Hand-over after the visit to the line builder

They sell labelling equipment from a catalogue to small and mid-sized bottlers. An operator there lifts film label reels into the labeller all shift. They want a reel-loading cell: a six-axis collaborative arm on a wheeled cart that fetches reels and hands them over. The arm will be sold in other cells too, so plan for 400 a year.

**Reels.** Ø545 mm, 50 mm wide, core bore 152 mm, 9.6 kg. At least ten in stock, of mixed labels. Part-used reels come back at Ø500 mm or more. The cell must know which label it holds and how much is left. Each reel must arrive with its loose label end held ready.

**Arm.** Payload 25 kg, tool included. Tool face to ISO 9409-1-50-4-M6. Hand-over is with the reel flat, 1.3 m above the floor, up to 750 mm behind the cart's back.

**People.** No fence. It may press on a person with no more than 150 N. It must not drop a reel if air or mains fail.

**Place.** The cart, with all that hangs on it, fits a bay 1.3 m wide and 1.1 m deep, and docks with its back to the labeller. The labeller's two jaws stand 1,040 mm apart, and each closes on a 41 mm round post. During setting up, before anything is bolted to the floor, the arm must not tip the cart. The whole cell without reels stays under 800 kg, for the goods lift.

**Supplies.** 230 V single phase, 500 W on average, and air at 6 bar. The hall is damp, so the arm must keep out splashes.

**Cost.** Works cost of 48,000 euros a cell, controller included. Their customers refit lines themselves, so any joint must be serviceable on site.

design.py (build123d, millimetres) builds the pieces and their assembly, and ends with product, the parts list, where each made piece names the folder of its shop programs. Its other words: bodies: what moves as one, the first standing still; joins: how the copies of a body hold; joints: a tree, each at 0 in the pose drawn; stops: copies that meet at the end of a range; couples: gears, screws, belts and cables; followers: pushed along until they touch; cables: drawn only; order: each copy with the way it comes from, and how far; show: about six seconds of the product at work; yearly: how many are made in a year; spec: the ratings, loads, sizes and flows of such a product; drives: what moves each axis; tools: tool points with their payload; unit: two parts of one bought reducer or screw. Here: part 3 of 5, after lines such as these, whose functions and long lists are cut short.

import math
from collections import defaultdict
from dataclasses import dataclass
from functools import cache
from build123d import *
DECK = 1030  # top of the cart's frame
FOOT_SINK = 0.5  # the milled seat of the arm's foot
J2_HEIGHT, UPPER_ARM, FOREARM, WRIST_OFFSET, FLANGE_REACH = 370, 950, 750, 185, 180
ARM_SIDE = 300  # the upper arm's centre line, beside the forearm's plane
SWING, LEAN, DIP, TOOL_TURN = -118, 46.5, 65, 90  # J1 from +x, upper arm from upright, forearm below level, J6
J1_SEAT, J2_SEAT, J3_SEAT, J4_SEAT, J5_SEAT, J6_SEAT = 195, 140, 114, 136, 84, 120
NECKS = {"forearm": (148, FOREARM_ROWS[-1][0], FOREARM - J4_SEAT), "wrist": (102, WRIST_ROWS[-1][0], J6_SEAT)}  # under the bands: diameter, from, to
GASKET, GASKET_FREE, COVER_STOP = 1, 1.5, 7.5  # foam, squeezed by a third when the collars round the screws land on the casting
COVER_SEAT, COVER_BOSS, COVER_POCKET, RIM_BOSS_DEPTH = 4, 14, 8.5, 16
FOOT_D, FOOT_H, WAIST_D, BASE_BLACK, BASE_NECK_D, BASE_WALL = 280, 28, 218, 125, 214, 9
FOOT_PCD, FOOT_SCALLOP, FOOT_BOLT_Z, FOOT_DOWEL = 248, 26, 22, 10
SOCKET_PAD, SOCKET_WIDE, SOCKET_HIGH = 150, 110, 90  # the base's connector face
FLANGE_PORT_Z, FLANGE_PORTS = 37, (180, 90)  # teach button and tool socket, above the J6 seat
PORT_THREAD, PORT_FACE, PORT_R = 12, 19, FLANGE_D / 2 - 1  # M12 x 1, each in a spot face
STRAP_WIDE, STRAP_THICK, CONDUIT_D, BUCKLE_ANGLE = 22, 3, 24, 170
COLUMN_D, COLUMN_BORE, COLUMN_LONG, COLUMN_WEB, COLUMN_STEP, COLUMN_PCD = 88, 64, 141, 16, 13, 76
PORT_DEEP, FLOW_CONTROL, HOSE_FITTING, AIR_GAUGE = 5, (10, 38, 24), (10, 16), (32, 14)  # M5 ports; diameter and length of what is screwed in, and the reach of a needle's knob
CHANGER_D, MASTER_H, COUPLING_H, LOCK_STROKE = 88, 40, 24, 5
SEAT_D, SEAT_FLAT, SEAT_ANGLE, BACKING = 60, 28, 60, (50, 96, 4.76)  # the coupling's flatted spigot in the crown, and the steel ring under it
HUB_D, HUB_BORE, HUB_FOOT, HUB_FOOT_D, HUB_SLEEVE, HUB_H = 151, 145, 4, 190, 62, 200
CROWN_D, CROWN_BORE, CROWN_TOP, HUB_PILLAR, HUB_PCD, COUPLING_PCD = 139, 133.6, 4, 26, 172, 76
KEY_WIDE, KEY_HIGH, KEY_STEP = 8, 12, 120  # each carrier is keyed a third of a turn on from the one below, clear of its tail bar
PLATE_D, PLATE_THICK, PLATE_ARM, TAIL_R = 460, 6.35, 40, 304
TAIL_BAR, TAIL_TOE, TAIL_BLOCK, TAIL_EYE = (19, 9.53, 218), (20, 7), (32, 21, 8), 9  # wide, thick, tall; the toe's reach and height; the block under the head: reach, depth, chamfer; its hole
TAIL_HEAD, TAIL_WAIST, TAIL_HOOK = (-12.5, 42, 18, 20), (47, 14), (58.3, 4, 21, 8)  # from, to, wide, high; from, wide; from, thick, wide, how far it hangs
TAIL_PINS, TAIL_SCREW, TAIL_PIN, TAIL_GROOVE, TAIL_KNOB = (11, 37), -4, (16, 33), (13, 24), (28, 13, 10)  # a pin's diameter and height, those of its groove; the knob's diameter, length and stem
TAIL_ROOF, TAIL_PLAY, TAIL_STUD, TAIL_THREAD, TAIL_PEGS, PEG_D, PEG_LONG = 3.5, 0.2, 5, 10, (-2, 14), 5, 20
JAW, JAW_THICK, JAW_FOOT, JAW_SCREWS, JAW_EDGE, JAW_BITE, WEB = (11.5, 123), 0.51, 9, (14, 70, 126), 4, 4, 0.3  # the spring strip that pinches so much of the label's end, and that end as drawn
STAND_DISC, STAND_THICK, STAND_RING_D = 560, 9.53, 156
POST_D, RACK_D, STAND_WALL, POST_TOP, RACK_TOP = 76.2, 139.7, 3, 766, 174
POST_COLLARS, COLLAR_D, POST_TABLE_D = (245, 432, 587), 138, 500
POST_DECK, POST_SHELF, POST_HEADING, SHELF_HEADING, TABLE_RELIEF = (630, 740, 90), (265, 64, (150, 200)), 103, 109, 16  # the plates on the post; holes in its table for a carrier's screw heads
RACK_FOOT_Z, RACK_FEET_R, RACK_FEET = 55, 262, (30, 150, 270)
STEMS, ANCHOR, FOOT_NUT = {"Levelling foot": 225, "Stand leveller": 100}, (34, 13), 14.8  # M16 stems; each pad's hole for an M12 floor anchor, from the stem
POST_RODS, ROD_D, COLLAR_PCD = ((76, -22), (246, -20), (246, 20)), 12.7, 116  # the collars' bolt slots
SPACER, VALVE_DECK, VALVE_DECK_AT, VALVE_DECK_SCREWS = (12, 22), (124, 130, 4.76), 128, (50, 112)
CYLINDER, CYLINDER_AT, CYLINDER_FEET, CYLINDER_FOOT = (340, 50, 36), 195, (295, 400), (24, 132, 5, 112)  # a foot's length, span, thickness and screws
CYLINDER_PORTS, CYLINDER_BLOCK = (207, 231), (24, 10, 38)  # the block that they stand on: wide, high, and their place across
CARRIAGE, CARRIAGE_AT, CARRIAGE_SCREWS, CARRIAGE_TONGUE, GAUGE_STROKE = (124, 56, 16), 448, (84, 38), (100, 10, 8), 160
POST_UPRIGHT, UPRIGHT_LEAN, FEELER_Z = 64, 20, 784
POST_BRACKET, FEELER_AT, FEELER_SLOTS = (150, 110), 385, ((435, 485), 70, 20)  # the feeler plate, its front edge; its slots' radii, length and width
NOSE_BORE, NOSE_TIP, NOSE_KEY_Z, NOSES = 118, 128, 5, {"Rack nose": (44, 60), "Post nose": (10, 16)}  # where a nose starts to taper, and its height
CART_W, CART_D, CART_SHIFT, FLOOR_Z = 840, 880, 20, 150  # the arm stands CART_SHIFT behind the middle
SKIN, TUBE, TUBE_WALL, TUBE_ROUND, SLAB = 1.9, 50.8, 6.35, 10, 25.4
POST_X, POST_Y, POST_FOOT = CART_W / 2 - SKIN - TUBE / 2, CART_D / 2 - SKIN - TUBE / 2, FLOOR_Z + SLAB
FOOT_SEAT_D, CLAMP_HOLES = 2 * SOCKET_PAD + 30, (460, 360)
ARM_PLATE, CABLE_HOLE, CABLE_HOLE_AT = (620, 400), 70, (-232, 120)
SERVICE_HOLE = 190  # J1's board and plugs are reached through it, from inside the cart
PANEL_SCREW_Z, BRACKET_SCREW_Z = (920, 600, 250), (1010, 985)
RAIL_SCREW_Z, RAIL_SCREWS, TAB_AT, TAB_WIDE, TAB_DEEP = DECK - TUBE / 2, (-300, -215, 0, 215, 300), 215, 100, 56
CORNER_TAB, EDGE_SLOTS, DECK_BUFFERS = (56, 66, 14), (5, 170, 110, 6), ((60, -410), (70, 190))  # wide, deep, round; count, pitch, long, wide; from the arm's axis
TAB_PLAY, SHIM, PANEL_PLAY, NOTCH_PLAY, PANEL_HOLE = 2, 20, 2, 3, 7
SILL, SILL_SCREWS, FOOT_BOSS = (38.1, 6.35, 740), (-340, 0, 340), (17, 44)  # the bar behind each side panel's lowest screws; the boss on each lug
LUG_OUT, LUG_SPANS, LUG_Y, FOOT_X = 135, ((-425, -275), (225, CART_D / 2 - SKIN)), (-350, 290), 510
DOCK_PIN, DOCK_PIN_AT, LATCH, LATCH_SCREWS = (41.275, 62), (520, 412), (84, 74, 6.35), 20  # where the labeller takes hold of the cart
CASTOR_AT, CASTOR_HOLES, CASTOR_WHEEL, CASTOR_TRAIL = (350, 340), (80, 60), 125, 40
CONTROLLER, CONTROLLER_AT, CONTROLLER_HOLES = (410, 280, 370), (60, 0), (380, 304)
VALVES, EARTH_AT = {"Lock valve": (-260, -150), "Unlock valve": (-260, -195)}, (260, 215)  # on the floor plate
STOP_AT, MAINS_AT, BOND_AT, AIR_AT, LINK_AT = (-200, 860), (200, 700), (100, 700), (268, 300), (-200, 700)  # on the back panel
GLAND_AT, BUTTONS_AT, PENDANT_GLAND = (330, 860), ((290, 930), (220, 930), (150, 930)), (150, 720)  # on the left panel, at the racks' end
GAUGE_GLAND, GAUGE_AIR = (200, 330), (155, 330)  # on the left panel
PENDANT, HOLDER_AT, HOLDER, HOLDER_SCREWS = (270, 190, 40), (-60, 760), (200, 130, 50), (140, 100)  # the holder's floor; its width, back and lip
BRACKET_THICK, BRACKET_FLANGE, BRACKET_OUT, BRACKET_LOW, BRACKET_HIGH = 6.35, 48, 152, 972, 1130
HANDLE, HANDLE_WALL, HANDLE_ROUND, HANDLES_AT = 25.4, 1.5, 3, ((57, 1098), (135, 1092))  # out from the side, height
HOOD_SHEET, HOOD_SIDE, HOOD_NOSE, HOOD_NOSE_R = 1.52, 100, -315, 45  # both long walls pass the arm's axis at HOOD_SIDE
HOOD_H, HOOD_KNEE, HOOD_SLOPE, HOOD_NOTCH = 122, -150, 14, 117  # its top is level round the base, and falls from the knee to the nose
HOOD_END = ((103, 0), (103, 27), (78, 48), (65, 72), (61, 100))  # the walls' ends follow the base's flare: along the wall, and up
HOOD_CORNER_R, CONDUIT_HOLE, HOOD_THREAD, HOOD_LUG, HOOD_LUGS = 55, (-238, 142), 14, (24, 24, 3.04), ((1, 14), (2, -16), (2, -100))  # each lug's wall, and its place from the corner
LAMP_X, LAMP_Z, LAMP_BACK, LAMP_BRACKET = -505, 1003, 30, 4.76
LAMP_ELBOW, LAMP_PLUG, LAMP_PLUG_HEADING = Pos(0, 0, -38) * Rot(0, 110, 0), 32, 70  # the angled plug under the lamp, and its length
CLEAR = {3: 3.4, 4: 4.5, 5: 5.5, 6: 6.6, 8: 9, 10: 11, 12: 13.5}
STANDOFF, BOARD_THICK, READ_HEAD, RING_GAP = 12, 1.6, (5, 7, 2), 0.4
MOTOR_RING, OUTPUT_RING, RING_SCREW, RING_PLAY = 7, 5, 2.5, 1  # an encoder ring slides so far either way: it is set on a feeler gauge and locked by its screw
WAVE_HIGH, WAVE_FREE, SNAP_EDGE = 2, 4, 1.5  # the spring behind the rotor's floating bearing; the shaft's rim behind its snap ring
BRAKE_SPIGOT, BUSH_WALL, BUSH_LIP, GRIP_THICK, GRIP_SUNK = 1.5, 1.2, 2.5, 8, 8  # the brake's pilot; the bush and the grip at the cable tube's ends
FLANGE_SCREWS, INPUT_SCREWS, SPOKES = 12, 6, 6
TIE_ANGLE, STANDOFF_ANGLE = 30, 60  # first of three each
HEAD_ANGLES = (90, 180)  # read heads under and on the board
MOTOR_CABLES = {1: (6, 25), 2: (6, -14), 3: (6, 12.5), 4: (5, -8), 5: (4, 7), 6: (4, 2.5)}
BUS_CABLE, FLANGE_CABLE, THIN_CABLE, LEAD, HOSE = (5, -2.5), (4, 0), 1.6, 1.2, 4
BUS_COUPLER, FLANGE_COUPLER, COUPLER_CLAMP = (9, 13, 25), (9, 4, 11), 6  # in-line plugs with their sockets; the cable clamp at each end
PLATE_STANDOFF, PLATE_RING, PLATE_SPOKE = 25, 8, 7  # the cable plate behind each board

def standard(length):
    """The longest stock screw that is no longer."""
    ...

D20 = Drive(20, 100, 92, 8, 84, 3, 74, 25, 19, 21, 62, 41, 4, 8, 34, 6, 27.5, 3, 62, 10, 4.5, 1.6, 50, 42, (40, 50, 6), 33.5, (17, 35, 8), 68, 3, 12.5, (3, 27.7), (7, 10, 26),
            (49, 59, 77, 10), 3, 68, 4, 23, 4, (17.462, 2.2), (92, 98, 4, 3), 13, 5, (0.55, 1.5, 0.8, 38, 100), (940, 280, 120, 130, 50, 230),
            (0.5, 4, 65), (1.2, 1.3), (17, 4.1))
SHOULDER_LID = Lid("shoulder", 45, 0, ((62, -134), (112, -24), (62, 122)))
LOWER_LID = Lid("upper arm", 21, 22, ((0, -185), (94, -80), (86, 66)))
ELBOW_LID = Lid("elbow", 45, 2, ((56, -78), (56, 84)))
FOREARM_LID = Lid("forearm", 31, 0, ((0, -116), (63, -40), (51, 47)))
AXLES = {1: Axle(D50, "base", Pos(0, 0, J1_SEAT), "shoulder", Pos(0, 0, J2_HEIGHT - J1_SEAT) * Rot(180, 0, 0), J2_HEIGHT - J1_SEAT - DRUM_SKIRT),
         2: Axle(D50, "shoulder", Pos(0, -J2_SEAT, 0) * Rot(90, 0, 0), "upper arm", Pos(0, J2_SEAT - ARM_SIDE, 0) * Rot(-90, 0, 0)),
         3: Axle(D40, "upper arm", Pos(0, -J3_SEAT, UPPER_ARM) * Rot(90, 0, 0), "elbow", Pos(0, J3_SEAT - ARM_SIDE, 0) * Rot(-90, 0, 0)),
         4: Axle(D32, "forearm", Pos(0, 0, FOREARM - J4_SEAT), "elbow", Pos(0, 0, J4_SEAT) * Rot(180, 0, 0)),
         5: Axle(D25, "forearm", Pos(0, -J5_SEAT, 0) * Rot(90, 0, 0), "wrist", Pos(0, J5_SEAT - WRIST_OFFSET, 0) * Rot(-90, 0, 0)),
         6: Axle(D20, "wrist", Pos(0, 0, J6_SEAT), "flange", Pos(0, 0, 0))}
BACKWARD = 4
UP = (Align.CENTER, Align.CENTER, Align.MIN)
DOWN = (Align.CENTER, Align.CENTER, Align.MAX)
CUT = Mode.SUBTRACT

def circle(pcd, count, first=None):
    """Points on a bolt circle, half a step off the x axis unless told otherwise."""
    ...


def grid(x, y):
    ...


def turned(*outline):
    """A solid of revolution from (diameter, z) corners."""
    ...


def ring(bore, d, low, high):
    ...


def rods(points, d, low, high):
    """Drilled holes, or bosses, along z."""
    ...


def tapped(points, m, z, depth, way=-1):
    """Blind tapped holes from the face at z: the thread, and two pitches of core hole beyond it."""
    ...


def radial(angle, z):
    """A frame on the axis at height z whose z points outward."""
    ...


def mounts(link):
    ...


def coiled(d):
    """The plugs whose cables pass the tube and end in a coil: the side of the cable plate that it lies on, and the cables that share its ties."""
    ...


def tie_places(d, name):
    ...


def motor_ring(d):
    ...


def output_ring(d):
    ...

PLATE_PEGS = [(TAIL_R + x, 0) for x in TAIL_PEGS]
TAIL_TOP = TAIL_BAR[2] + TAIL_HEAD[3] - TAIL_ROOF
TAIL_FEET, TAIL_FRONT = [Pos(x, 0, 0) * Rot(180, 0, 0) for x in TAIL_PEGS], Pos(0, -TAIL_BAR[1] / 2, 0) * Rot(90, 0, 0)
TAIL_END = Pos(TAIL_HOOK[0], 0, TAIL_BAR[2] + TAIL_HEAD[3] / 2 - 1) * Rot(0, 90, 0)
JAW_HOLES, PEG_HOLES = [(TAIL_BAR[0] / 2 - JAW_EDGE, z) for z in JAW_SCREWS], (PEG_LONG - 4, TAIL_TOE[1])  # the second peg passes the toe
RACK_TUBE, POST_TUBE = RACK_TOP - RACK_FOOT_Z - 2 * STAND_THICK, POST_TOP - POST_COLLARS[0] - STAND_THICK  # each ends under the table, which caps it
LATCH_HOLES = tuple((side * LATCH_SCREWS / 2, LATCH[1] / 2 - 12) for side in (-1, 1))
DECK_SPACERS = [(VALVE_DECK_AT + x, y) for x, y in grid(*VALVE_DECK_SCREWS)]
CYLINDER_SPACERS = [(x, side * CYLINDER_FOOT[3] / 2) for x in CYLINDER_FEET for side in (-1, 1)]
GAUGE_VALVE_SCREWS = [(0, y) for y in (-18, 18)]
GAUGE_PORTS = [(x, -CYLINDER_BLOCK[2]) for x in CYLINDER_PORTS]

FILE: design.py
@cache
def make_gauge_cylinder():
    """A rodless cylinder on two feet, with both ports at its inner end; x is measured from the post's axis. The carriage's tongue stops at the ends of the slot."""
    (long, wide, high), (foot, span, thick, _), (tongue, slot, deep) = CYLINDER, CYLINDER_FOOT, CARRIAGE_TONGUE
    lying = (Align.MIN, Align.CENTER, Align.MIN)
    with BuildPart() as cylinder:
        with Locations((CYLINDER_AT, 0, 0)):
            Box(long, wide, high, align=lying)
        chamfer(cylinder.edges().filter_by(Axis.X).group_by(Axis.Z)[-1], 3)
        with Locations([(CYLINDER_AT + long / 2, side * wide / 2, high / 2) for side in (-1, 1)]):  # sensor grooves
            Box(long - 50, 6, 5, mode=CUT)
        with Locations([(x, 0, 0) for x in CYLINDER_FEET]):
            Box(foot, span, thick, align=UP)
        with Locations((CYLINDER_AT, -wide / 2, 0)):
            Box(2 * (CYLINDER_PORTS[1] - CYLINDER_PORTS[0]), *CYLINDER_BLOCK[:2], align=(Align.MIN, Align.MAX, Align.MIN))
        with Locations((CARRIAGE_AT - GAUGE_STROKE / 2, 0, high)):
            Box(tongue + GAUGE_STROKE, slot + 0.1, deep + 0.1, align=DOWN, mode=CUT)
        add(rods(CYLINDER_SPACERS, CLEAR[5], 0, thick) + rods(GAUGE_PORTS, 5, CYLINDER_BLOCK[1] - PORT_DEEP - 1, CYLINDER_BLOCK[1]), mode=CUT)
    return cylinder.part


@cache
def make_gauge_carriage():
    with BuildPart() as carriage:
        Box(*CARRIAGE, align=UP)
        chamfer(carriage.edges().filter_by(Axis.Z), 3)
        Box(*CARRIAGE_TONGUE, align=DOWN)
        add(rods(grid(*CARRIAGE_SCREWS), 5, CARRIAGE[2] - 12, CARRIAGE[2]), mode=CUT)
    return carriage.part


ARM_TOP = POST_COLLARS[2] + 2 * STAND_THICK
FEELER_FOOT, CARRIAGE_TOP = (CARRIAGE[0] - 20, CARRIAGE[1], 6.35, tuple(grid(*CARRIAGE_SCREWS)), CLEAR[5]), ARM_TOP + SPACER[1] + CYLINDER[2] + CARRIAGE[2]


@cache
def make_post_upright():
    """Leans outward from the carriage, so that it stays clear of the table."""
    high = FEELER_Z - CARRIAGE_TOP - FEELER_FOOT[2]
    side, lean = POST_UPRIGHT / 2, high * math.tan(math.radians(UPRIGHT_LEAN))
    with BuildPart() as upright:
        with BuildSketch():
            Polygon((-side, 0), (side, 0), (lean + side, high), (lean - side, high), align=None)
        extrude(amount=STAND_THICK)
    return upright.part


@cache
def make_post_bracket():
    """The gauge's feeler: its front edge is run against the reel. x is measured from the post's axis."""
    radii, long, wide = FEELER_SLOTS
    with BuildPart() as feeler:
        with BuildSketch():
            with Locations((FEELER_AT, 0)):
                RectangleRounded(*POST_BRACKET, 8, align=(Align.MIN, Align.CENTER))
            for r in radii:
                half = math.degrees(long / 2 / r)
                SlotArc(Edge.make_circle(r, start_angle=-half, end_angle=half), wide, mode=CUT)
        extrude(amount=STAND_THICK)
    return feeler.part


ROD_FOOT = POST_COLLARS[1] + 2 * STAND_THICK
ROD_LONG = POST_COLLARS[2] + STAND_THICK - ROD_FOOT


@cache
def make_post_rod():
    return ring(0, ROD_D, 0, ROD_LONG)


# ---------------------------------------------------------------- cart; its own origin is the middle, on the floor
def frame_tube(length, holes=(), side=TUBE, wall=TUBE_WALL, corner=TUBE_ROUND):
    """Square tube along z with M5 holes (angle, z) in its walls."""
    with BuildPart() as tube:
        with BuildSketch():
            RectangleRounded(side, side, corner)
            RectangleRounded(side - 2 * wall, side - 2 * wall, corner - wall, mode=CUT)
        extrude(amount=length)
        for angle, z in holes:
            add(radial(angle, z) * ring(0, 5, side / 2 - wall - 1, side / 2 + 1), mode=CUT)
    return tube.part


RAIL_X, RAIL_Y = 2 * POST_X - TUBE, 2 * POST_Y - TUBE
HANDLE_LONG, POST_LONG = 2 * POST_Y - BRACKET_THICK, DECK - SKIN - POST_FOOT  # the posts end under the top skin's bends
POST_HOLES = [(angle, z - POST_FOOT) for angle in (0, 90) for z in PANEL_SCREW_Z + BRACKET_SCREW_Z]
FRONT_RAIL_HOLES = [(0, RAIL_X / 2 + x) for x in RAIL_SCREWS]
SIDE_RAIL_HOLES = [(0, RAIL_Y / 2 + y) for y in RAIL_SCREWS]


@cache
def make_frame_post():
    return frame_tube(POST_LONG, POST_HOLES)


@cache
def make_front_rail():
    return frame_tube(RAIL_X, FRONT_RAIL_HOLES)


@cache
def make_side_rail():
    return frame_tube(RAIL_Y, SIDE_RAIL_HOLES)


@cache
def make_cross_member():
    return frame_tube(RAIL_X)


@cache
def make_handle():
    return frame_tube(HANDLE_LONG, (), HANDLE, HANDLE_WALL, HANDLE_ROUND)


# The way that each of the hood's walls faces: front, left and back
HOOD_CENTRES = Vector(HOOD_NOSE, HOOD_NOSE_R - HOOD_SIDE), Vector(CABLE_HOLE_AT)
HOOD_FACES = (270, *[math.degrees(math.atan2(v.Y, v.X) + side * math.acos(step / v.length))
                     for v, step, side in ((HOOD_CENTRES[1] - HOOD_CENTRES[0], HOOD_NOSE_R - HOOD_CORNER_R, 1), (HOOD_CENTRES[1], HOOD_SIDE - HOOD_CORNER_R, -1))])
LUG_PLACES = [Pos(*CABLE_HOLE_AT, 0) * Rot(0, 0, HOOD_FACES[wall]) * Pos(HOOD_CORNER_R + HOOD_LUG[0] / 2, along, 0) for wall, along in HOOD_LUGS]
HOOD_SCREWS = [(place.position.X, place.position.Y) for place in LUG_PLACES]
CASTORS = grid(2 * CASTOR_AT[0], 2 * CASTOR_AT[1])
FEET = [(side * FOOT_X, y) for side in (-1, 1) for y in LUG_Y]
CASTOR_SCREWS = [(x + u, y + v) for x, y in CASTORS for u, v in grid(*CASTOR_HOLES)]
CONTROLLER_SCREWS = [(CONTROLLER_AT[0] + u, CONTROLLER_AT[1] + v) for u, v in grid(*CONTROLLER_HOLES)]
DOCK_PINS = [(side * DOCK_PIN_AT[0], DOCK_PIN_AT[1]) for side in (-1, 1)]
SILL_Z, EDGE_SCREWS = POST_FOOT + SILL[0] / 2, [(u, FLOOR_Z + SLAB / 2) for u in RAIL_SCREWS[::2]]
PANEL_FOOT_SCREWS = {"front": EDGE_SCREWS, "back": EDGE_SCREWS, **{side: [(u, SILL_Z) for u in SILL_SCREWS] for side in ("left", "right")}}
SILL_HOLES = [radial(90, SILL[2] / 2 + u) * Pos(0, 0, SILL[1] / 2) for u in SILL_SCREWS]
VALVE_SCREWS = [(x + u, y) for x, y in VALVES.values() for u in (-18, 18)]


@cache
def make_sill():
    with BuildPart() as sill:
        Box(*SILL, align=UP)
        add([frame * ring(0, 5, -SILL[1], 0) for frame in SILL_HOLES], mode=CUT)
    return sill.part


def edge_screws():
    """Frames of the front and back panels' lowest screws, on the floor plate's edge."""
    return [Pos(0, CART_SHIFT, -FLOOR_Z) * SIDES[side] * Pos(u, z, 0) for side in ("front", "back") for u, z in EDGE_SCREWS]


@cache
def floor_plate_sketch():
    with BuildSketch() as plate:
        RectangleRounded(CART_W - 2 * SKIN, CART_D - 2 * SKIN, 4)
        for low, high in LUG_SPANS:
            for side in (-1, 1):
                with Locations((side * (CART_W / 2 + LUG_OUT - 100), (low + high) / 2)):
                    RectangleRounded(200, high - low, 20)
    return plate.sketch


@cache
def make_floor_plate():
    """Ballast, and the seat of castors, feet and controller."""
    with BuildPart() as plate:
        extrude(floor_plate_sketch(), SLAB)
        add([frame * hole for frame in edge_screws() for hole in tapped([(0, 0)], 5, 0, 12)], mode=CUT)
        add(rods(DOCK_PINS, CLEAR[10], 0, SLAB), mode=CUT)
        add(rods(FEET, FOOT_BOSS[0], 0, SLAB) + rods(CASTOR_SCREWS, 8, 0, SLAB) + rods([*CONTROLLER_SCREWS, EARTH_AT], 6, 0, SLAB) + tapped(VALVE_SCREWS, 4, SLAB, 12), mode=CUT)
    return plate.part


@cache
def make_dock_pin():
    with BuildPart() as pin:
        add(ring(0, DOCK_PIN[0], 0, DOCK_PIN[1]))
        add(tapped([(0, 0)], 10, 0, 20, 1) + tapped([(x, 0) for x, _ in LATCH_HOLES], 5, DOCK_PIN[1], 12), mode=CUT)
    return pin.part


@cache
def arm_plate_sketch():
    with BuildSketch() as plate:
        RectangleRounded(*ARM_PLATE, 4)
        Circle(SERVICE_HOLE / 2, mode=CUT)
        with Locations(CABLE_HOLE_AT):
            Circle(CABLE_HOLE / 2, mode=CUT)
    return plate.sketch


@cache
def make_arm_plate():
    """z = 0 is its underside"""
    with BuildPart() as plate:
        extrude(arm_plate_sketch(), SLAB)
        add(ring(0, FOOT_SEAT_D, SLAB - FOOT_SINK, SLAB), mode=CUT)
        add(rods(circle(FOOT_PCD, 4), 12, 0, SLAB) + rods(circle(FOOT_PCD, 2, 90), FOOT_DOWEL - 0.02, SLAB - 21, SLAB) + tapped(HOOD_SCREWS, 5, SLAB, HOOD_THREAD), mode=CUT)
        add(rods(grid(*CLAMP_HOLES), CLEAR[6], 0, SLAB), mode=CUT)  # hold it on the mill
    return plate.part


EDGES = [(Rot(0, 0, 90 * k), (CART_W if k % 2 else CART_D) / 2 + TAB_PLAY, k % 2 == 0) for k in range(4)]  # of the top skin, from the front round: turn, distance, whether it has corner tabs
CORNER_X, BEND_RELIEF = CART_W / 2 - 2 * SKIN - 2 - CORNER_TAB[0] / 2, 0.5


@cache
def top_skin_sketch():
    with BuildSketch() as deck:
        RectangleRounded(*[size + 2 * (TAB_PLAY - 2 * SKIN - BEND_RELIEF) for size in (CART_W, CART_D)], 1)
        for turn, half, corners in EDGES:
            for x, wide in tab_spans(corners):
                with Locations(turn * Pos(x, 2 * SKIN - half)):
                    Rectangle(wide, 2 * BEND_RELIEF, align=(Align.CENTER, Align.MIN))
        with GridLocations(EDGE_SLOTS[1], CART_D - 36, EDGE_SLOTS[0], 2):
            SlotOverall(*EDGE_SLOTS[2:], mode=CUT)
        with Locations((0, CART_SHIFT)):
            Circle(FOOT_D / 2 + 1 + NOTCH_PLAY, mode=CUT)
            with Locations((-SOCKET_PAD / 2, 0)):
                RectangleRounded(SOCKET_PAD + 8 + 2 * NOTCH_PLAY, SOCKET_WIDE + 6 + 2 * NOTCH_PLAY, 6, mode=CUT)
            with Locations(CABLE_HOLE_AT):
                Circle(CABLE_HOLE / 2 + 2.5 + NOTCH_PLAY, mode=CUT)
            with Locations(HOOD_SCREWS):
                Circle(2.5 + NOTCH_PLAY, mode=CUT)
    return deck.sketch


def tab_spans(corners):
    """Middle and width of each tab along an edge."""
    return [(side * x, wide) for side in (-1, 1) for x, wide in [(TAB_AT, TAB_WIDE)] + [(CORNER_X, CORNER_TAB[0])] * corners]


def tab_sketch(corners, play=0):
    """The tabs of one edge of the top skin, hanging from y = 0."""
    with BuildSketch() as tabs:
        with GridLocations(2 * TAB_AT, 1, 2, 1):
            with Locations((0, TAB_WIDE / 2 - TAB_DEEP)):
                Circle(TAB_WIDE / 2 + play)
                with Locations((0, TAB_WIDE / 2)):
                    Rectangle(TAB_WIDE + 2 * play, TAB_WIDE)
        if corners:  # the panel's notch for a corner tab is open to the side
            with GridLocations(2 * CORNER_X + 20 * play, 1, 2, 1):
                RectangleRounded(CORNER_TAB[0] + 22 * play, 2 * (CORNER_TAB[1] + play), CORNER_TAB[2] + play)
        split(bisect_by=Plane.XZ)
    return tabs.sketch


def tab_screws(k):
    """Along edge k, and the height. The lamp's bracket takes a second screw at its corner."""
    corners = [(side * POST_X, BRACKET_SCREW_Z[1]) for side in (-1, 1)] * EDGES[k][2] + [(-POST_X, BRACKET_SCREW_Z[0])] * (k == 0)
    return [(side * TAB_AT, RAIL_SCREW_Z) for side in (-1, 1)] + corners


def flat_tabs(k):
    """Edge k's tabs below their bend."""
    with BuildSketch() as tabs:
        add(tab_sketch(EDGES[k][2]))
        Rectangle(2 * CART_W, 2 * SKIN, mode=CUT)
        with Locations([(u, z - DECK) for u, z in tab_screws(k)]):
            Circle(PANEL_HOLE / 2, mode=CUT)
    return tabs.sketch


@cache
def make_top_skin():
    """z = 0 is the frame's top. Its tabs fold down clear of the rails and the posts, and are screwed to them through shims."""
    with BuildPart() as deck:
        extrude(top_skin_sketch(), SKIN)
        for k, (turn, half, corners) in enumerate(EDGES):
            for x, wide in tab_spans(corners):
                with BuildSketch(Plane(turn * Plane.YZ.offset(x - wide / 2).location)):
                    with Locations((2 * SKIN - half, -SKIN)):
                        Circle(2 * SKIN)
                        Circle(SKIN, mode=CUT)
                        Rectangle(2 * SKIN, 2 * SKIN, align=(Align.MAX, Align.MIN), mode=Mode.INTERSECT)
                extrude(amount=wide)
            with BuildSketch(Plane(turn * Plane.XZ.offset(half - SKIN).location)):
                add(flat_tabs(k))
            extrude(amount=SKIN)
    return deck.part


@cache
def make_tab_shim():
    """A pack of leaves, made up to the gap that the welded frame leaves behind a tab"""
    with BuildPart() as shim:
        with BuildSketch():
            RectangleRounded(SHIM, SHIM, 2)
            with Locations((0, SHIM / 2)):
                SlotCenterToCenter(SHIM, CLEAR[5], 90, mode=CUT)
        extrude(amount=TAB_PLAY)
    return shim.part


@cache
def make_deck_buffer():
    return turned((0, 0), (44, 0), (42, 11), (36, 14), (0, 14))


# What is screwed into the panels: piece, its nut, place, thread, the nut's height
FITTINGS = {"back": [("Stop button", "Switch nut", STOP_AT, 22, 6), ("Isolator", "Switch nut", (-STOP_AT[0], STOP_AT[1]), 22, 6),
                     ("Mains inlet", "Socket nut", MAINS_AT, 25, 5), ("Earth stud", "Nut M6", BOND_AT, 6, 5.2), ("Air inlet", "Gland nut", AIR_AT, 20, 5),
                     ("Labeller socket", "Gland nut", LINK_AT, 20, 5)],
            "left": [("Cable gland", "Gland nut", GLAND_AT, 20, 5), ("Cable gland", "Gland nut", PENDANT_GLAND, 20, 5),
                     ("Cable gland", "Gland nut", GAUGE_GLAND, 20, 5), ("Air inlet", "Gland nut", GAUGE_AIR, 20, 5),
                     *[(name, "Switch nut", spot, 22, 6) for name, spot in zip(("Stop button", "Start button", "Brake release switch"), BUTTONS_AT)]]}
HOLDER_HOLES = [(side * HOLDER_SCREWS[0] / 2, HOLDER_SCREWS[1]) for side in (-1, 1)]
HOLDER_GAP = PENDANT[2] + 8


@cache
def panel_sketch(kind):
    """Seen from outside, y the height above the floor."""
    half, post = (CART_D / 2 - SKIN - PANEL_PLAY, POST_Y) if kind in ("left", "right") else (CART_W / 2, POST_X)
    with BuildSketch() as panel:
        with Locations((0, FLOOR_Z + 0.6)):
            RectangleRounded(2 * half - 0.6, DECK - FLOOR_Z - 0.6 - PANEL_PLAY, 2, align=(Align.CENTER, Align.MIN))
        with Locations([(side * post, z) for side in (-1, 1) for z in PANEL_SCREW_Z + BRACKET_SCREW_Z] + [(x, RAIL_SCREW_Z) for x in RAIL_SCREWS[::2]] + PANEL_FOOT_SCREWS[kind]):
            Circle(PANEL_HOLE / 2, mode=CUT)
        with Locations((0, DECK)):
            add(tab_sketch(kind in ("front", "back"), NOTCH_PLAY), mode=CUT)
        if kind in ("left", "right"):
            for low, high in LUG_SPANS:  # the floor plate's lugs come through
                with Locations(((low + high) / 2 * (1 if kind == "right" else -1), FLOOR_Z)):
                    Rectangle(high - low + 2 * NOTCH_PLAY, 2 * (SLAB + NOTCH_PLAY), mode=CUT)
        if kind == "left":
            with Locations([(HOLDER_AT[0] + u, HOLDER_AT[1] + v) for u, v in HOLDER_HOLES]):
                Circle(3, mode=CUT)
        for _, _, spot, thread, _ in FITTINGS.get(kind, ()):
            with Locations(spot):
                Circle(thread / 2 + 0.25, mode=CUT)
    return panel.sketch


@cache
def make_panel(kind):
    with BuildPart() as panel:
        extrude(panel_sketch(kind), SKIN)
    return panel.part


@cache
def make_pendant_holder():
    """A bent pocket: x along the panel, y up from its floor's underside, z out from the panel"""
    wide, back, lip = HOLDER
    with BuildPart() as holder:
        with BuildSketch(Plane.YZ.offset(-wide / 2)):
            RectangleRounded(2 * back, HOLDER_GAP + 2 * SKIN, 2 * SKIN, align=(Align.MIN, Align.MIN))
            with Locations((SKIN, SKIN)):
                RectangleRounded(2 * back, HOLDER_GAP, SKIN, align=(Align.MIN, Align.MIN), mode=CUT)
            with Locations((back, 0), (lip, HOLDER_GAP / 2)):
                Rectangle(2 * back, 2 * HOLDER_GAP, align=(Align.MIN, Align.MIN), mode=CUT)
        extrude(amount=wide)
        add(rods(HOLDER_HOLES, 6, 0, SKIN), mode=CUT)
    return holder.part


@cache
def make_pendant():
    """A tablet in a cradle, with its own stop button"""
    wide, high, thick = PENDANT
    with BuildPart() as pendant:
        with BuildSketch():
            RectangleRounded(wide, high, 15, align=(Align.CENTER, Align.MIN))
        extrude(amount=thick)
        with Locations((-20, high / 2, thick)):
            Box(wide - 70, high - 40, 2, mode=CUT)  # screen
        add(Pos(wide / 2 - 26, high - 26, thick) * turned((0, 0), (22, 0), (22, 8), (32, 10), (32, 16), (24, 20), (0, 20)))
    return pendant.part


BRACKET_RADIUS = 9
BRACKET_BEND = BRACKET_RADIUS + BRACKET_THICK  # outer radius
BRACKET_OUTLINE = ((BRACKET_BEND, BRACKET_LOW), (52, BRACKET_LOW), (52, 1074), (BRACKET_OUT, 1074), (BRACKET_OUT, 1108), (112, 1110), (112, BRACKET_HIGH), (56, BRACKET_HIGH), (BRACKET_BEND, 1080))
BRACKET_FLANGE_Z, BRACKET_HOLE = (BRACKET_LOW, DECK - 6), 32


@cache
def make_handle_bracket():
    """x out from the cart's side, z the height; its flange lies on the panel toward +y."""
    low, high = BRACKET_FLANGE_Z
    with BuildPart() as bracket:
        with BuildSketch(Plane.XZ):
            Polygon(*BRACKET_OUTLINE, align=None)
        extrude(amount=-BRACKET_THICK)
        with BuildSketch(Plane.XY.offset(low)):
            with Locations((BRACKET_BEND, BRACKET_BEND)):
                Circle(BRACKET_BEND)
                Circle(BRACKET_RADIUS, mode=CUT)
                Rectangle(BRACKET_BEND, BRACKET_BEND, align=(Align.MAX, Align.MAX), mode=Mode.INTERSECT)
            with Locations((0, BRACKET_BEND)):
                Rectangle(BRACKET_THICK, BRACKET_FLANGE - BRACKET_BEND, align=(Align.MIN, Align.MIN))
        extrude(amount=high - low)
        add([Pos(0, BRACKET_HOLE, z) * Rot(0, 90, 0) * ring(0, PANEL_HOLE, -1, BRACKET_THICK + 1) for z in BRACKET_SCREW_Z], mode=CUT)
    return bracket.part


LAMP_ARM = (LAMP_X - 22, -POST_X + 14, LAMP_Z - 36, LAMP_Z + 17)  # left, right, bottom, top
LAMP_SHELF = (44, 52)


@cache
def lamp_arm_sketch():
    left, right, low, high = LAMP_ARM
    root = LAMP_Z - 2 * LAMP_BRACKET
    with BuildSketch() as arm:
        Polygon((left, low), (right, low), (right, high), (left + LAMP_SHELF[0] + 20, high), (left + LAMP_SHELF[0] + 6, root), (left, root), align=None)
        with Locations([(-POST_X, z) for z in BRACKET_SCREW_Z]):
            Circle(3, mode=CUT)
    return arm.sketch


@cache
def make_lamp_bracket():
    """In the cart's x and z; y = 0 lies on the top skin's corner tab, and the shelf folds back beside the cart."""
    left, t = LAMP_ARM[0], LAMP_BRACKET
    with BuildPart() as bracket:
        extrude(Plane.XZ * lamp_arm_sketch(), t, dir=(0, -1, 0))
        with BuildSketch(Plane.YZ.offset(left)):
            with Locations((t, LAMP_Z - 2 * t)):
                Circle(2 * t)
                Circle(t, mode=CUT)
                Rectangle(2 * t, 2 * t, align=(Align.MAX, Align.MIN), mode=Mode.INTERSECT)
            with Locations((t, LAMP_Z)):
                Rectangle(LAMP_SHELF[1] - t, t, align=(Align.MIN, Align.MAX))
        extrude(amount=LAMP_SHELF[0])
        add(rods([(LAMP_X, LAMP_BACK)], 20.5, LAMP_Z - t, LAMP_Z), mode=CUT)
    return bracket.part


HOOD_TOP = Pos(*CONDUIT_HOLE, HOOD_H + (CONDUIT_HOLE[0] - HOOD_KNEE) * math.tan(math.radians(HOOD_SLOPE))) * Rot(0, -HOOD_SLOPE, 0) * Pos(0, 0, HOOD_SHEET)


def hood_plan(inset=0):
    """From the arm's axis along the front, round the nose and the corner, and back."""
    (front, left, back), (nose, corner) = HOOD_FACES, HOOD_CENTRES
    out = lambda centre, r, angle: centre + Vector(circle(2 * (r - inset), 1, angle)[0])
    with BuildSketch() as plan:
        with BuildLine():
            Polyline(out(corner, HOOD_CORNER_R, back), out(Vector(), HOOD_SIDE, back), (0, 0), out(Vector(), HOOD_SIDE, front), out(nose, HOOD_NOSE_R, front))
            CenterArc(nose, HOOD_NOSE_R - inset, left, front - left)
            Line(out(nose, HOOD_NOSE_R, left), out(corner, HOOD_CORNER_R, left))
            CenterArc(corner, HOOD_CORNER_R - inset, back, left - back)
        make_face()
    return plan.sketch


@cache
def make_hood():
    """The wall round the base's plugs and the cables' way into the cart: one strip, rolled at the nose and at the corner. About the arm's axis, z = 0 on the skin."""
    with BuildPart() as hood:
        with BuildSketch():
            add(hood_plan())
            add(hood_plan(HOOD_SHEET), mode=CUT)
        extrude(amount=HOOD_H, dir=(0, 0, 1))
        split(bisect_by=Plane(HOOD_TOP).offset(-HOOD_SHEET), keep=Keep.BOTTOM)
        for angle, turn in ((HOOD_FACES[0], -90), (HOOD_FACES[2], 90)):
            with BuildSketch(Plane(Rot(0, 0, angle) * Pos(HOOD_SIDE, 0, 0) * Rot(0, 0, turn) * Rot(90, 0, 0))):
                Polygon((-1, 0), *HOOD_END, (HOOD_END[-1][0], HOOD_H), (-1, HOOD_H), align=None)
            extrude(amount=2 * HOOD_SHEET, both=True, mode=CUT)
    return hood.part


def hood_top_plan():
    with BuildSketch() as plan:
        add(hood_plan())
        Circle(HOOD_NOTCH, mode=CUT)
    return plan.sketch


@cache
def make_hood_top():
    """Bent at the knee and welded on the wall; the seam is ground flush."""
    drop = lambda x: HOOD_H + (x - HOOD_KNEE) * math.tan(math.radians(HOOD_SLOPE))
    tip, t, knee = HOOD_NOSE - 2 * HOOD_NOSE_R, HOOD_SHEET, HOOD_KNEE - HOOD_SHEET * math.tan(math.radians(HOOD_SLOPE / 2))
    with BuildPart() as top:
        with BuildSketch(Plane.XZ) as side:
            Polygon((tip, drop(tip)), (HOOD_KNEE, HOOD_H), (0, HOOD_H), (0, HOOD_H + t), (knee, HOOD_H + t), (tip, drop(tip) + t / math.cos(math.radians(HOOD_SLOPE))), align=None)
            for corner, radius in (((HOOD_KNEE, HOOD_H), t), ((knee, HOOD_H + t), 2 * t)):
                fillet(side.vertices().sort_by_distance((*corner, 0))[0], radius)
        extrude(amount=ARM_PLATE[1] / 2, both=True)
        extrude(hood_top_plan(), 2 * HOOD_H, dir=(0, 0, 1), mode=Mode.INTERSECT)
        add(HOOD_TOP * ring(0, 25.5, -2 * t, t), mode=CUT)
    return top.part


@cache
def make_hood_lug():
    """Welded to the hood's foot, with x outward"""
    long, wide, thick = HOOD_LUG
    with BuildPart() as lug:
        with BuildSketch() as outline:
            Rectangle(long, wide)
            fillet(outline.vertices().group_by(Axis.X)[-1], 6)
            Circle(3, mode=CUT)
        extrude(amount=thick)
    return lug.part


@cache
def make_conduit_fitting():
    """Grips the conduit's end"""
    return turned((18, -12), (25, -12), (25, 0), (33, 0), (33, 26), (CONDUIT_D + 0.2, 26), (CONDUIT_D + 0.2, 4), (18, 4))


@cache
def make_grommet():
    """Lines the cables' way through skin and arm plate"""
    d = CABLE_HOLE
    return turned((d - 8, -SLAB), (d - 1, -SLAB), (d + 0.6, 2 - SLAB), (d + 0.6, 0), (d + 5, 0), (d + 5, SKIN), (d + 20, SKIN), (d + 20, SKIN + 2), (d - 8, SKIN + 2))


@cache
def make_castor_fork():
    axle = CASTOR_WHEEL / 2 + 1 - FLOOR_Z
    with BuildPart() as fork:
        with BuildSketch():
            RectangleRounded(100, 85, 10)
            with GridLocations(*CASTOR_HOLES, 2, 2):
                Circle(4.5, mode=CUT)
        extrude(amount=-4)
        add(ring(0, 70, -21, -4))
        for y in (20, -23):
            with BuildSketch(Plane.XZ.offset(y)):
                Polygon((-26, -19), (CASTOR_TRAIL - 12, axle - 12), (CASTOR_TRAIL + 14, axle - 12), (CASTOR_TRAIL + 14, axle + 14), (26, -19), align=None)
            extrude(amount=3)
        add(Pos(CASTOR_TRAIL, 0, axle) * Rot(90, 0, 0) * ring(0, 12, -23, 23))
    return fork.part


@cache
def make_castor_wheel():
    d = CASTOR_WHEEL
    return turned((12.1, -19.5), (34, -19.5), (40, -8), (d - 30, -8), (d - 24, -18), (d - 8, -18), (d, -10), (d, 10), (d - 8, 18), (d - 24, 18), (d - 30, 8), (40, 8), (34, 19.5), (12.1, 19.5))


@cache
def make_levelling_foot(top):
    with BuildPart() as foot:
        add(turned((0, 0), (100, 0), (100, 7), (40, 17), (24, 26), (16, 26), (16, top), (0, top)))
        add(Pos(ANCHOR[0], 0, 0) * turned((0, 0), (ANCHOR[1], 0), (ANCHOR[1], 7), (22, 7), (22, 20), (0, 20)), mode=CUT)
    return foot.part


@cache
def make_star_knob():
    with BuildPart() as knob:
        add(turned((16, 0), (28, 0), (28, 14), (63, 20), (63, 32), (56, 36), (0, 36), (0, 20), (16, 20)))
        with Locations((0, 0, 14)):
            with PolarLocations(35, 6):
                Cylinder(9, 24, align=UP, mode=CUT)
    return knob.part


@cache
def make_controller():
    with BuildPart() as controller:
        with BuildSketch():
            Rectangle(CONTROLLER[0], CONTROLLER_HOLES[1] + 22)
            with GridLocations(*CONTROLLER_HOLES, 2, 2):
                Circle(3.5, mode=CUT)
        extrude(amount=3)
        Box(*CONTROLLER, align=UP)
        with Locations((0, -CONTROLLER[1] / 2, CONTROLLER[2] / 2)):
            with GridLocations(30, 1, 9, 1):
                Box(12, 6, 180, mode=CUT)  # vents
    return controller.part


@cache
def make_valve():
    with BuildPart() as valve:
        Box(60, 22, 30, align=UP)
        with Locations((45, 0, 2)):
            Box(30, 22, 36, align=UP)
        add(rods([(-18, 0), (18, 0)], 4.3, 0, 30), mode=CUT)
    return valve.part


@cache
def make_dome_lamp():
    with BuildPart() as lamp:
        add(turned((0, -28), (12, -28), (12, -16), (20, -16), (20, 0), (40, 0), (50, 14), (50, 24), (0, 24)))
        with Locations((0, 0, 24)):
            Sphere(25, arc_size1=0, align=UP)
    return lamp.part


@cache
def make_lamp_plug():
    with BuildPart() as plug:
        add(turned((12, -18), (15, -18), (15, -30), (13, -30), (13, -43), (10, -45), (0, -45), (0, -28), (12, -28)))
        add(LAMP_ELBOW * turned((0, 0), (11, 0), (11, LAMP_PLUG - 8), (9, LAMP_PLUG), (0, LAMP_PLUG)))
    return plug.part


@cache
def make_earth_stud():
    return turned((0, -12), (6, -12), (6, 0), (14, 0), (14, 2), (11, 2), (11, 7), (6, 7), (6, 14), (0, 14))


@cache
def make_panel_switch(knob):
    return turned((0, -45), (21, -45), (21, -14), (22, -14), (22, 0), (30, 0), (30, 12), (knob, 14), (knob, 26), (knob - 10, 32), (0, 32))


# ---------------------------------------------------------------- where everything stands
CART = Pos(0, -CART_SHIFT, 0)
BASE = Pos(0, 0, DECK - FOOT_SINK) * Rot(0, 0, -90)
SWUNG = Pos(0, 0, DECK - FOOT_SINK + J2_HEIGHT) * Rot(0, 0, SWING)
ELBOW = SWUNG * Rot(0, LEAN, 0) * Pos(0, 0, UPPER_ARM) * Rot(0, 90 + DIP - LEAN, 0)
WRIST = ELBOW * Pos(0, -WRIST_OFFSET, FOREARM) * Rot(0, 90 - DIP, 0) * Rot(0, 0, 180)
LINKS = {"base": BASE,
         "shoulder": SWUNG * Rot(0, 180, 0),
         "upper arm": SWUNG * Rot(0, LEAN, 0) * Pos(0, -ARM_SIDE, 0) * Rot(0, 0, 180),
         "elbow": ELBOW,
         "forearm": ELBOW * Pos(0, 0, FOREARM) * Rot(0, 180, 0),
         "wrist": WRIST,
         "flange": WRIST * Pos(0, 0, J6_SEAT) * Rot(0, 0, -TOOL_TURN)}
CHAIN = list(LINKS)
TOOL = LINKS["flange"] * Pos(0, 0, FLANGE_REACH - J6_SEAT)
HELD = TOOL * Pos(0, 0, COLUMN_LONG + MASTER_H + COUPLING_H + HUB_H) * Rot(0, 180, 0)
POST_AT, HELD_HEADING = (TOOL.position.X, TOOL.position.Y), SWING - TOOL_TURN
STRAPS = {"Upper arm strap low": ("upper arm", 255, 290), "Upper arm strap high": ("upper arm", 675, 290), "Forearm strap high": ("forearm", 505, 290), "Forearm strap low": ("forearm", 192, 290)}

PLACES, BODIES, JOINS = defaultdict(list), defaultdict(list), []


def fit(piece, body, *places):
    """Notes where copies of a piece stand and what carries them; gives their names."""
    names = [f"{piece}-{len(PLACES[piece]) + k + 1}" for k in range(len(places))]
    PLACES[piece] += places
    BODIES[body] += names
    return names


def point(frame, x=0, y=0, z=0):
    return [round(v, 3) for v in (frame * Pos(x, y, z)).position]


def way(frame, x=0, y=0, z=1, long=1):
    return [round(long * v, 6) for v in ((frame * Pos(x, y, z)).position - frame.position).normalized()]


def put(copies, frame, travel, z=1):
    """A step of the order: the copies come along the frame's z."""
    return {"put": copies, "from": way(frame, z=z), "travel": travel}


def join(kind, *pairs):
    JOINS.extend([a[0], b[0], kind] for a, b in pairs)


def screws(m, length, body, frame, points, z, side=1, kind="Screw", travel=None):
    """A step: screws whose heads bear at z, on that side of it. In the arm and the tool they are class 12.9, set with thread lock."""
    places = [frame * Pos(x, y, z) * Rot(0 if side > 0 else 180, 0, 0) for x, y in points]
    return put(fit(f"{kind} M{m}x{length}", body, *places), frame, travel or length + 2, side)


def group(name, steps, frame, travel, z=1):
    return [{"group": name, "steps": steps}, put(["@" + name], frame, travel, z)]


def board_frame(d, seat):
    return seat * Pos(0, 0, d.board_z) * Rot(180, 0, 0)


@cache
def hand(link):
    """Which way round the harness lies in a link, so that no tube twists it over a quarter turn as drawn."""
    before = CHAIN[CHAIN.index(link) - 1]
    return 1 if link == "base" else hand(before) * (1 if Plane(LINKS[link]).x_dir.dot(Plane(LINKS[before]).x_dir) > -0.01 else -1)


def lanes_of(k):
    """The frame of joint k's output whose x runs across the harness."""
    axle = AXLES[k]
    return LINKS[axle.carried] * axle.mount * Rot(0, 0, 90 - 90 * hand(axle.carried))


UNITS, CENTRE = {}, [(0, 0)]
TIE_NAMES = {(BUS_CABLE[0],): "Bus tie", (BUS_CABLE[0], MOTOR_CABLES[BACKWARD][0]): "Double tie", (FLANGE_CABLE[0],): "Flange cable tie", (THIN_CABLE,): "Gauge tie"}

FLANGE_JOINT = lanes_of(6) * Pos(0, 0, D20.top - GRIP_SUNK + 1 + FLANGE_COUPLER[2] / 2)  # the last coupler stands in the torque sensor's mouth

# The harness from one joint's tube to that of the next, in the casting's own frame, as corners (spread of the lanes, y, z): first those of all cables,
# then those of the cables that go on through the tube. Its loops and folds take the motor cables' twist, and let the plugs be drawn out
WAYS = {"base": ([(1, -72, 2), (1, -72, -70)], [(1, 0, -70)]),
        "shoulder": ([(1, 0, 97), (1, 34, 97), (1, 62, 91)], [(2, 100, 82), (2, 100, -48), (1, 61, -48), (1, 61, 0)]),
        "upper arm": ([(1, 0, 0), (2, 0, 50), (2, 0, 130), (1, 0, 300), (1, 25, 820), (1, 68, 885)], [(1, 68, UPPER_ARM)]),
        "elbow": ([(1, -130, 0), (2, -90, 0), (2, 0, 0), (1, 0, 70)], []),
        "forearm": ([(1, 0, 420), (1, -32, 380), (1, -32, 200), (1, 0, 200), (1, 0, 320), (1, 34, 320), (2, 18, 115), (2, 46, 54)], [(1, 60, 28), (1, 60, 0)]),
        "wrist": ([(1, -52, 0), (1, -34, -36)], [])}
COUPLED = {"shoulder": (3, SHOULDER_LID), "upper arm": (1, LOWER_LID), "elbow": (1, ELBOW_LID), "forearm": (6, FOREARM_LID)}  # the leg that the couplers hang in, and the cover over them


def way_corners(body, lane):
    return [Vector(hand(body) * spread * lane, y, z) for corners in WAYS[body] for spread, y, z in corners]


def coupler_place(body, lane):
    start, end = way_corners(body, lane)[COUPLED[body][0]:][:2]
    return LINKS[body] * Plane((start + end) / 2, x_dir=(1, 0, 0), z_dir=end - start).location


def couplers(body):
    """A step: every cable that goes on through the next joint's tube is plugged together in this link, so no length of the harness passes two joints."""
    k, lid = CHAIN.index(body) + 1, COUPLED[body][1]
    lanes = [(f"Motor coupler {AXLES[j].drive.size}", MOTOR_CABLES[j][1]) for j in range(k + (k != BACKWARD), 7)] + [("Bus coupler", BUS_CABLE[1])] * (k == BACKWARD)
    return put([fit(name, body, coupler_place(body, lane))[0] for name, lane in lanes], LINKS[body] * lid.plane.location, 150)


def cartridge(k):
    """Joint k's drive: built, set and wired on the bench, pushed into its casting and screwed to the seat."""
    axle = AXLES[k]
    d, fixed, moving, spinning = axle.drive, axle.holder, axle.carried, f"J{k} rotor"
    seat, out = LINKS[fixed] * axle.seat, LINKS[moving] * axle.mount
    board_at, posts = board_frame(d, seat), circle(d.board_pcd, 3, STANDOFF_ANGLE)
    plate_at = board_at * Pos(0, 0, BOARD_THICK + PLATE_STANDOFF)
    part = lambda name, body, at=seat: fit(f"{name} {d.size}", body, at)
    housing, output, wave = part("Reducer housing", fixed), part("Reducer output", moving, out), part("Reducer input", spinning)
    shaft, rotor, case, stator = part("Rotor shaft", spinning), part("Motor rotor", spinning), part("Motor case", fixed), part("Motor stator", fixed)
    bearing, spring = part("Bearing outer ring", fixed) + part("Bearing inner ring", spinning), part("Wave spring", fixed, seat * Pos(0, 0, d.bearing_z - WAVE_HIGH))
    tube_bearing, snap = part("Tube bearing outer ring", spinning) + part("Tube bearing inner ring", moving, out), part("Snap ring", spinning, seat * Pos(0, 0, d.shaft_z + SNAP_EDGE))
    brake = part("Brake body", fixed) + part("Brake disc", spinning)
    fast_ring, slow_ring = part("Motor encoder ring", spinning), part("Output encoder ring", moving, out)
    fast_at, slow_at = seat * radial(0, motor_ring(d)[3] - RING_SCREW), out * radial(0, output_ring(d)[3] - RING_SCREW)
    sensor, gauges, tube, bush = (part(name, moving, out) for name in ("Torque sensor", "Strain gauge ring", "Cable tube", "Edge bush"))
    grip = part("Cable grip", moving, lanes_of(k) * Pos(0, 0, d.top - GRIP_SUNK - GRIP_THICK))
    plug, board, plate = part("Motor plug", fixed, seat * Pos(d.lead[1], 0, d.brake_z)), part("Joint board", fixed, board_at), part("Cable plate", fixed, plate_at)
    under = fit("Encoder read head", fixed, board_at * Rot(0, 0, HEAD_ANGLES[0]) * Pos(d.head_r[0], 0, 0) * Rot(180, 0, 0))
    over = fit("Encoder read head", fixed, board_at * Rot(0, 0, HEAD_ANGLES[1]) * Pos(d.head_r[1], 0, BOARD_THICK))
    standoffs, spacers = (fit(name, fixed, *[board_at * Pos(x, y, z) for x, y in posts]) for name, z in (("Standoff", -STANDOFF), ("Plate standoff", BOARD_THICK)))
    ties = [tie for name, (side, cables) in coiled(d).items() for place in tie_places(d, name)
            for tie in fit(TIE_NAMES[cables], fixed, plate_at * place * (Pos(0, 0, SKIN) if side > 0 else Rot(180, 0, 0)))]
    pin = fit(f"Dowel {d.dowel}x{3 * d.dowel}", moving, out * Pos(d.link_pcd / 2, 0, d.top - 1.5 * d.dowel))
    join("glue", (rotor, shaft), (stator, case), (gauges, sensor), (tube, sensor), (bush, tube))
    join("press", (pin, sensor), (plug, brake), (grip, tube))
    join("solder", (under, board), (over, board))
    join("tie", *[([tie], plate) for tie in ties])
    UNITS[k] = {"drive": d, "seat": seat, "out": out, "motor": stator + rotor, "gear": wave + output}
    steps = [{"put": housing + output + wave},
             *group(f"J{k} rotor", [{"put": shaft}, put(rotor, seat, 100, -1)], seat, 10, -1),
             screws(d.in_screw, standard(d.web + 2 * d.in_screw), spinning, seat, circle(d.in_pcd, INPUT_SCREWS), d.in_z - d.web, -1),
             put(tube_bearing, seat, 20, -1), put(snap, seat, 10, -1),
             *group(f"J{k} stator", [{"put": case}, put(stator, seat, 60)], seat, 110, -1),
             put(bearing, seat, 60, -1), put(spring, seat, 45, -1), put(brake, seat, 45, -1),
             screws(d.tie_screw, d.tie_length, fixed, seat, circle(d.tie_pcd, 3, TIE_ANGLE), d.brake_z, -1),
             put(fast_ring, seat, 10, -1), put(standoffs, seat, 10, -1),
             *group(f"J{k} sensor", [{"put": tube}, put(sensor, seat, 25), put(gauges, seat, 5), put(pin, seat, 20)], seat, d.top - d.tube_z),
             screws(d.out_screw, standard(d.sensor[3] - 1 + 1.9 * d.out_screw), moving, out, circle(d.out_pcd, d.count), d.top - 1),
             *group(f"J{k} board", [{"put": board}, put(under, seat, 5), put(over, seat, 5, -1)], seat, 30, -1), put(spacers, seat, 10, -1),
             # With the board fast, each ring is pushed against a feeler gauge on its read head and locked
             screws(3, 4, spinning, fast_at, CENTRE, d.flat + 4, kind="Set screw"), put(slow_ring, seat, 10, -1), screws(3, 6, moving, slow_at, CENTRE, d.ring_bore / 2 + 6, kind="Set screw"),
             put(plug, seat, 25, -1), put(bush, seat, 12, -1), put(plate, seat, 10, -1), screws(3, 6, fixed, plate_at, posts, SKIN),
             # Its own length of the harness is threaded through the tube, one plug at a time, then gripped in front, and coiled and tied behind
             put(grip, seat, 25), {"put": ties, "in_place": "tied"}]
    if k == 6:
        steps.append(put(fit("Flange coupler", moving, FLANGE_JOINT), out, 20))
    return [*group(f"J{k} cartridge", steps, seat, 45 - d.board_z), screws(d.screw, d.flange_screw, fixed, seat, circle(d.pcd, FLANGE_SCREWS), d.flange)]


def link(body, piece):
    """The steps that ready a link on the bench: its seals are pressed in, its band is bonded on, its ports are screwed in."""
    casting = fit(piece, body, LINKS[body])
    steps = [{"put": casting}]
    for axle in mounts(body):
        out = LINKS[body] * axle.mount
        seal = fit(f"Joint seal {axle.drive.size}", body, out)
        join("press", (seal, casting))
        steps.append(put(seal, out, 40, -1))
    if body in NECKS:
        root = LINKS[body] * Pos(0, 0, NECKS[body][1])
        band = fit("Elbow band", body, root) if body == "forearm" else fit("Wrist band", body, root * Pos(0, 0, NECKS[body][2] - NECKS[body][1]) * Rot(180, 0, 0))
        join("glue", (band, casting))
        steps.append(put(band, LINKS[body], 60))
    if body == "flange":  # their leads pass the ports bare, and are then clicked into one plug
        for name, angle in zip(("Teach button", "Tool socket"), FLANGE_PORTS):
            port = LINKS[body] * radial(angle, FLANGE_PORT_Z) * Pos(0, 0, PORT_R)
            steps.append(put(fit(name, body, port), port, 15))
    return steps


def axis(k, piece):
    """Joint k's cartridge and the link after it. The torque sensor is clamped to its casting's face by screws from inside."""
    axle, body = AXLES[k], CHAIN[k]
    d, out = axle.drive, LINKS[axle.carried] * axle.mount
    if k == BACKWARD:
        steps = group(body + " with drive", link(body, piece) + cartridge(k), out, 90, -1)
    else:
        steps = cartridge(k) + group(body + " with seal", link(body, piece), out, 90)
    return steps + [screws(d.link_screw, standard(d.link_flange + d.sensor[3] - 1), axle.carried, out, circle(d.link_pcd, d.count), d.top + d.link_flange, travel=250 if k < 5 else None)]


def cover(name, lid):
    frame = LINKS[lid.link] * lid.plane.location
    steps = [put(fit(f"{name} gasket", lid.link, frame), frame, 140)]
    shell = fit(f"{name} cover", lid.link, frame)
    if lid is SHOULDER_LID:
        strip, leds = fit("Light strip", lid.link, frame), fit("Light module", lid.link, LINKS[lid.link])
        join("glue", (strip, shell), (leds, strip))
        steps += group("lit cover", [{"put": shell}, put(strip, frame, 20), put(leds, frame, 20, -1)], frame, 140)
    else:
        steps.append(put(shell, frame, 120))
    return steps + [screws(4, 12, lid.link, frame, lid.screws, GASKET + COVER_SEAT)]


def tail_bar(body, frame):
    """The steps that build a tail bar on the bench."""
    top, front, end = TAIL_TOP + TAIL_ROOF, frame * TAIL_FRONT, frame * TAIL_END * Pos(0, 0, TAIL_HOOK[1])
    bar, head = fit("Tail bar", body, frame), fit("Tail head", body, frame * Pos(0, 0, TAIL_BAR[2]))
    return bar, head, [{"put": bar}, put(head, frame, 30), screws(4, 12, body, frame, [(TAIL_SCREW, 0)], top, kind="Button screw"),
                       put(fit("Tail pin", body, *[frame * Pos(x, 0, top) for x in TAIL_PINS]), frame, 20), put(fit("Tail knob", body, end), end, 20),
                       put(fit("Tail jaw", body, front), front, 10), screws(3, 8, body, front, JAW_HOLES, JAW_THICK, kind="Button screw")]


def carrier(body, frame, reel):
    """The steps that build and load a carrier on the bench."""
    seat, under = HUB_FOOT + PLATE_THICK, HUB_H - CROWN_TOP - BACKING[2]
    hub, plate, load = fit("Carrier hub", body, frame), fit("Carrier plate", body, frame * Pos(0, 0, HUB_FOOT)), fit(reel, body, frame * Pos(0, 0, seat))
    pegs = fit(f"Dowel {PEG_D}x{PEG_LONG}", body, *[frame * Pos(x, y, HUB_FOOT) for x, y in PLATE_PEGS])
    bar, _, build = tail_bar(body, frame * Pos(TAIL_R, 0, seat))
    join("rests", (load, plate), (bar, plate))
    join("press", *[([peg], plate) for peg in pegs])
    return hub, [{"put": hub}, put(fit("Carrier coupling", body, frame * Pos(0, 0, HUB_H + COUPLING_H) * Rot(0, 180, 0)), frame, 10),
                 put(fit("Backing ring", body, frame * Pos(0, 0, under)), frame, HUB_H, -1), screws(5, 20, body, frame, circle(COUPLING_PCD, 3, 180), under, -1),
                 put(plate, frame, HUB_H + COUPLING_H), screws(5, 10, body, frame, circle(HUB_PCD, 3), 0, -1), put(pegs, frame, 20),
                 put(load, frame, HUB_H + COUPLING_H), *group(bar[0] + " with clamp", build, frame, 60)]


def leveller(piece, frame, under):
    """The steps that wind a levelling foot up until its lower nut bears at that height."""
    foot = fit(piece, "base", frame)
    return group(foot[0] + " with nut", [{"put": foot}, put(fit("Nut M16", "base", frame * Pos(0, 0, under - FOOT_NUT)), frame, STEMS[piece] - under + 25)], frame, STEMS[piece] - under + 5, -1)


def nose_on(table, name, frame):
    nose, key = fit(name, "base", frame), fit(f"Dowel {KEY_WIDE}x16", "base", frame * radial(0, NOSE_KEY_Z) * Pos(0, 0, NOSE_BORE / 2))
    join("weld", (nose, table))
    join("press", (key, nose))
    return [put(nose, frame, 20), put(key, frame * radial(0, 0), 20)]


def rack(at, heading):
    """It stands free of the cart. Its feet are wound until it is plumb, locked, and screwed to floor anchors."""
    frame, top = Pos(*at, 0), RACK_FOOT_Z + STAND_THICK
    foot, tube, table = (fit(piece, "base", frame * Pos(0, 0, z)) for piece, z in (("Stand foot", RACK_FOOT_Z), ("Rack tube", top), ("Rack table", top + RACK_TUBE)))
    join("weld", (foot, tube), (table, tube))
    steps = [{"put": foot}, put(tube, frame, 20), put(table, frame, 20), *nose_on(table, "Rack nose", frame * Pos(0, 0, RACK_TOP) * Rot(0, 0, heading))]
    for spot in (frame * Rot(0, 0, angle) * Pos(RACK_FEET_R, 0, 0) for angle in RACK_FEET):
        steps += [*leveller("Stand leveller", spot, RACK_FOOT_Z), put(fit("Nut M16", "base", spot * Pos(0, 0, top)), spot, 40)]
    return group(foot[0] + " with rack", steps, frame * radial(270, 0), 500)


SIDE_ARM = Pos(*POST_AT, 0) * Rot(0, 0, POST_HEADING)
GAUGE = SIDE_ARM * Pos(0, 0, ARM_TOP + SPACER[1])
GAUGE_VALVE = GAUGE * Pos(VALVE_DECK_AT, 0, VALVE_DECK[2]) * Rot(0, 0, 90)
GAUGE_CONTROLS = [GAUGE * Pos(x, y, CYLINDER_BLOCK[1]) * Rot(0, 0, 180) for x, y in GAUGE_PORTS]


def reel_gauge():
    """Measures what is left on a reel that stands on the post: the cylinder runs the feeler against its rim, and its sensor reads the stroke. It is fitted from the side, under the table."""
    beside = lambda copies, up=2, side=-1: {"put": copies, "path": [[0, 0, up], way(SIDE_ARM, 0, side, 0, 400)]}
    near = lambda m, length, body, frame, points, z: [beside(screws(m, length, body, frame, [(x, y)], z)["put"], length + 2, y) for x, y in points]
    deck, carriage = GAUGE * Pos(VALVE_DECK_AT, 0, 0), SIDE_ARM * Pos(CARRIAGE_AT, 0, CARRIAGE_TOP)
    steps = [beside(fit("Spacer", "base", SIDE_ARM * Pos(x, y, ARM_TOP)), SPACER[1] + 2) for x, y in DECK_SPACERS + CYLINDER_SPACERS]
    steps += [{"group": "valve deck", "steps": [{"put": fit("Valve deck", "base", deck)}, put(fit("Gauge valve", "base", GAUGE_VALVE), deck, 20), screws(4, 40, "base", deck, GAUGE_VALVE_SCREWS, VALVE_DECK[2] + 30)]},
              beside(["@valve deck"], SPACER[1]), *near(5, 35, "base", GAUGE, DECK_SPACERS, VALVE_DECK[2])]
    unit = fit("Gauge cylinder", "base", GAUGE) + fit("Gauge carriage", "gauge", carriage * Pos(0, 0, -CARRIAGE[2]))
    steps += [{"group": "gauge cylinder", "steps": [{"put": unit}, put(fit("Flow control", "base", *GAUGE_CONTROLS), GAUGE, 50)]},
              beside(["@gauge cylinder"]), *near(5, 35, "base", GAUGE, CYLINDER_SPACERS, CYLINDER_FOOT[2])]
    foot, upright = fit("Feeler foot", "gauge", carriage), fit("Post upright", "gauge", carriage * Pos(0, STAND_THICK / 2, FEELER_FOOT[2]) * Rot(90, 0, 0))
    feeler = fit("Post bracket", "gauge", SIDE_ARM * Pos(0, 0, FEELER_Z))
    join("weld", (upright, foot), (feeler, upright))
    return [*steps, *group("feeler", [{"put": foot}, put(upright, GAUGE, 20), put(feeler, GAUGE, 20)], GAUGE, 120),
            *near(5, 16, "gauge", carriage, FEELER_FOOT[3], FEELER_FOOT[2])]
